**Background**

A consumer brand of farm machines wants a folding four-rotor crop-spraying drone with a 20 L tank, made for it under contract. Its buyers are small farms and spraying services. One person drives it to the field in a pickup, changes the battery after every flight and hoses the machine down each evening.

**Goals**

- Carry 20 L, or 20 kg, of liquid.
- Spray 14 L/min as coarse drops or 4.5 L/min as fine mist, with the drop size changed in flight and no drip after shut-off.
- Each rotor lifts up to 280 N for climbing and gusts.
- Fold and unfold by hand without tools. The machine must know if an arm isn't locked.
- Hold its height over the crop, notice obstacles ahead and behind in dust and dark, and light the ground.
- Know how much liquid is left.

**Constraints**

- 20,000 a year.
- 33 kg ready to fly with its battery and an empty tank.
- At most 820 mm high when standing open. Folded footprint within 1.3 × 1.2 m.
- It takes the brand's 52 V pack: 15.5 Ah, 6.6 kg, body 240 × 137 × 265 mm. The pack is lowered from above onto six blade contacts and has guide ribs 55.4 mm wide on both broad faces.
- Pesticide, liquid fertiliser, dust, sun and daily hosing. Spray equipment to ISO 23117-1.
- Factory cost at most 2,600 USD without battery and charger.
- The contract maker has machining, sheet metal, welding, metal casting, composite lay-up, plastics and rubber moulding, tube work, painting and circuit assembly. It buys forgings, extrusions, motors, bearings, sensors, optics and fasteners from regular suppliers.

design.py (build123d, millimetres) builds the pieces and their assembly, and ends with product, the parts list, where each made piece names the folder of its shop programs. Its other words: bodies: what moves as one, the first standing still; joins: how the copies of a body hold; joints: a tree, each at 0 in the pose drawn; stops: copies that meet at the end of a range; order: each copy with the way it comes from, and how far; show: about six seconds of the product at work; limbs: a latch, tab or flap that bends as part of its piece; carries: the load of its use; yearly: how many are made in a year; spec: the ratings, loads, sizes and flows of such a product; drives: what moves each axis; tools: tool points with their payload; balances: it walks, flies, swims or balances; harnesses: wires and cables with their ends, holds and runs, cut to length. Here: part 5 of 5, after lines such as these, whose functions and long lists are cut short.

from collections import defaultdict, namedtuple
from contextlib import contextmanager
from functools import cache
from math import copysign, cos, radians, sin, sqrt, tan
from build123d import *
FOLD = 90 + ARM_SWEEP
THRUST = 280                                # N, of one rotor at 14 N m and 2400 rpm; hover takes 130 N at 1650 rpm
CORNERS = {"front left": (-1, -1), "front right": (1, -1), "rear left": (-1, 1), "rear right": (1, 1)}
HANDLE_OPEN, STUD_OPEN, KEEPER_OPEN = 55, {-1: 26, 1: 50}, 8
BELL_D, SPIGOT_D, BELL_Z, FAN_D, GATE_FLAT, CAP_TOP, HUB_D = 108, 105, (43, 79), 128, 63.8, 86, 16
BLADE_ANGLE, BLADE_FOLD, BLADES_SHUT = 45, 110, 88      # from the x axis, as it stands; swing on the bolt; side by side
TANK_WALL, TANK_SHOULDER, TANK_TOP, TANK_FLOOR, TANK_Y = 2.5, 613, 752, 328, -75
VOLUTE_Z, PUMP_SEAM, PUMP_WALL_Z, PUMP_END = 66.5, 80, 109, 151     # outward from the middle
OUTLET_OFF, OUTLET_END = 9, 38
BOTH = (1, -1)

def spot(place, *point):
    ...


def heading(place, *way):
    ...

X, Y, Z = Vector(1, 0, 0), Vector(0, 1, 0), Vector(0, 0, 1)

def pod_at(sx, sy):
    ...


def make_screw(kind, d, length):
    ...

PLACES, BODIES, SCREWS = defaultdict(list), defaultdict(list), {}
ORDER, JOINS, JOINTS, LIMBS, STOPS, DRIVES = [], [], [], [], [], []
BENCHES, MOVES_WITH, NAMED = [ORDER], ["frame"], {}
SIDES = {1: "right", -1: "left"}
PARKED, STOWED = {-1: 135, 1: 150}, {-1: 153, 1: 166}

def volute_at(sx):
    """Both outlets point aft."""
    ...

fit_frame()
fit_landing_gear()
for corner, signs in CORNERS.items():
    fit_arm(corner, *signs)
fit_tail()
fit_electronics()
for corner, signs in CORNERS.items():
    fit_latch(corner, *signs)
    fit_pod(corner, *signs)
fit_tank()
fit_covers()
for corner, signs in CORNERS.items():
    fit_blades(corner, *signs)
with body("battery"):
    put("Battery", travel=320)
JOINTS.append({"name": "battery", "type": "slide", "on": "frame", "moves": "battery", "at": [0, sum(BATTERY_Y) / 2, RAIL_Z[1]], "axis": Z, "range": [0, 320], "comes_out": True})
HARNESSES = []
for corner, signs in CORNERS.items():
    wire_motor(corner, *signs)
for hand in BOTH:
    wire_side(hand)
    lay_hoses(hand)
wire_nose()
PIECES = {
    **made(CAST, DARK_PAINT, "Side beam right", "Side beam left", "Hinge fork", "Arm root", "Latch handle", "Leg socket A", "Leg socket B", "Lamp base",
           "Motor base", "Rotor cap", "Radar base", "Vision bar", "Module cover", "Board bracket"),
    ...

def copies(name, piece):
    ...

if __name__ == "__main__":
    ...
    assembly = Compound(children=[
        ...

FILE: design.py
        *copies("Button screw M4x14", make_screw("Button screw", 4, 14)),  # Button screw M4x14
        *copies("Button screw M6x20", make_screw("Button screw", 6, 20)),  # Button screw M6x20
        *copies("Button screw M4x30", make_screw("Button screw", 4, 30)),  # Button screw M4x30
        *copies("Button screw M5x50", make_screw("Button screw", 5, 50)),  # Button screw M5x50
        *copies("Button screw M3x6", make_screw("Button screw", 3, 6)),  # Button screw M3x6
        *copies("Button screw M3x8", make_screw("Button screw", 3, 8)),  # Button screw M3x8
        *copies("Button screw M4x12", make_screw("Button screw", 4, 12)),  # Button screw M4x12
        *copies("Button screw M4x40", make_screw("Button screw", 4, 40)),  # Button screw M4x40
        *copies("Tapping screw 2.9x13", make_screw("Tapping screw", 2.9, 13)),  # Tapping screw 2.9x13
        *copies("Cap screw M5x20", make_screw("Cap screw", 5, 20)),  # Cap screw M5x20
        *copies("Cap screw M5x12", make_screw("Cap screw", 5, 12)),  # Cap screw M5x12
        *copies("Cap screw M4x14", make_screw("Cap screw", 4, 14)),  # Cap screw M4x14
        *copies("Button screw M5x10", make_screw("Button screw", 5, 10)),  # Button screw M5x10
        *copies("Tapping screw 2.9x9.5", make_screw("Tapping screw", 2.9, 9.5)),  # Tapping screw 2.9x9.5
        *copies("Button screw M4x35", make_screw("Button screw", 4, 35)),  # Button screw M4x35
        *copies("Button screw M3x5", make_screw("Button screw", 3, 5)),  # Button screw M3x5
        *copies("Tapping screw 2.9x19", make_screw("Tapping screw", 2.9, 19)),  # Tapping screw 2.9x19
        *copies("Button screw M4x8", make_screw("Button screw", 4, 8)),  # Button screw M4x8
        *copies("Tapping screw 2.9x22", make_screw("Tapping screw", 2.9, 22)),  # Tapping screw 2.9x22
        *copies("Button screw M5x12", make_screw("Button screw", 5, 12)),  # Button screw M5x12
        *copies("Button screw M4x20", make_screw("Button screw", 4, 20)),  # Button screw M4x20
        *copies("Button screw M8x30", make_screw("Button screw", 8, 30)),  # Button screw M8x30
        *copies("Button screw M4x10", make_screw("Button screw", 4, 10)),  # Button screw M4x10
    ])

RADARS, SPRAYERS = ["front radar", "rear radar"], [f"{side} {part}" for side in SIDES.values() for part in ("pump", "disc")]


def each(joint, value, ends=BOTH):
    """The same joint at the front (-1) and rear (1) corners."""
    return {f"{name} {joint}": value[sy] if isinstance(value, dict) else value for name, (_, sy) in CORNERS.items() if sy in ends}


SHOW = [{"move": each("rotor", 360) | dict.fromkeys(RADARS, 360), "light": True, "seconds": 0.7},
        {"move": each("rotor", 2160) | dict.fromkeys(RADARS + SPRAYERS, 2160), "seconds": 2.4, "steady": True},
        {"move": each("rotor", {sy: 2520 + PARKED[sy] for sy in BOTH}) | each("keeper", KEEPER_OPEN), "seconds": 0.8},
        {"move": each("blade 1", -BLADES_SHUT) | each("blade 2", BLADES_SHUT) | each("handle", HANDLE_OPEN), "seconds": 0.7},
        {"move": each("stud", STUD_OPEN) | each("keeper", 0), "seconds": 0.3},
        {"move": each("arm", FOLD, [-1]), "seconds": 1},
        {"move": each("arm", FOLD, [1]), "seconds": 1},
        {"move": each("rotor", {sy: 2520 + STOWED[sy] for sy in BOTH}), "seconds": 0.3}]

product = {
    "name": "Folding 20 L crop-spraying quadcopter",
    "yearly": 20000,
    "pieces": PIECES,
    "bodies": BODIES,
    "joins": JOINS,
    "joints": JOINTS,
    "limbs": LIMBS,
    "stops": STOPS,
    "drives": DRIVES,
    "balances": True,
    "tools": [{"on": "Tank-1", "at": [0, TANK_Y, 560], "payload_kg": 20}],
    "carries": [{"on": ["Tank-1"], "newtons": 196}],
    "harnesses": HARNESSES,
    "order": ORDER,
    "show": SHOW,
    "spec": {"grams": 33000, "size": [None, None, 820], "volts": 52,
             "loads": [{"on": NAMED["cap", name], "newtons": THRUST, "way": heading(pod_at(*signs), Z), "at": spot(pod_at(*signs), 0, 0, CAP_TOP)} for name, signs in CORNERS.items()],
             "flows": [{"of": "water", "bar": 0.05, "in": [0, TANK_Y, TANK_SHOULDER], "out": spot(volute_at(sx), OUTLET_END - 7, -OUTLET_OFF, VOLUTE_Z), "bore": 2.5} for sx in BOTH]},
}
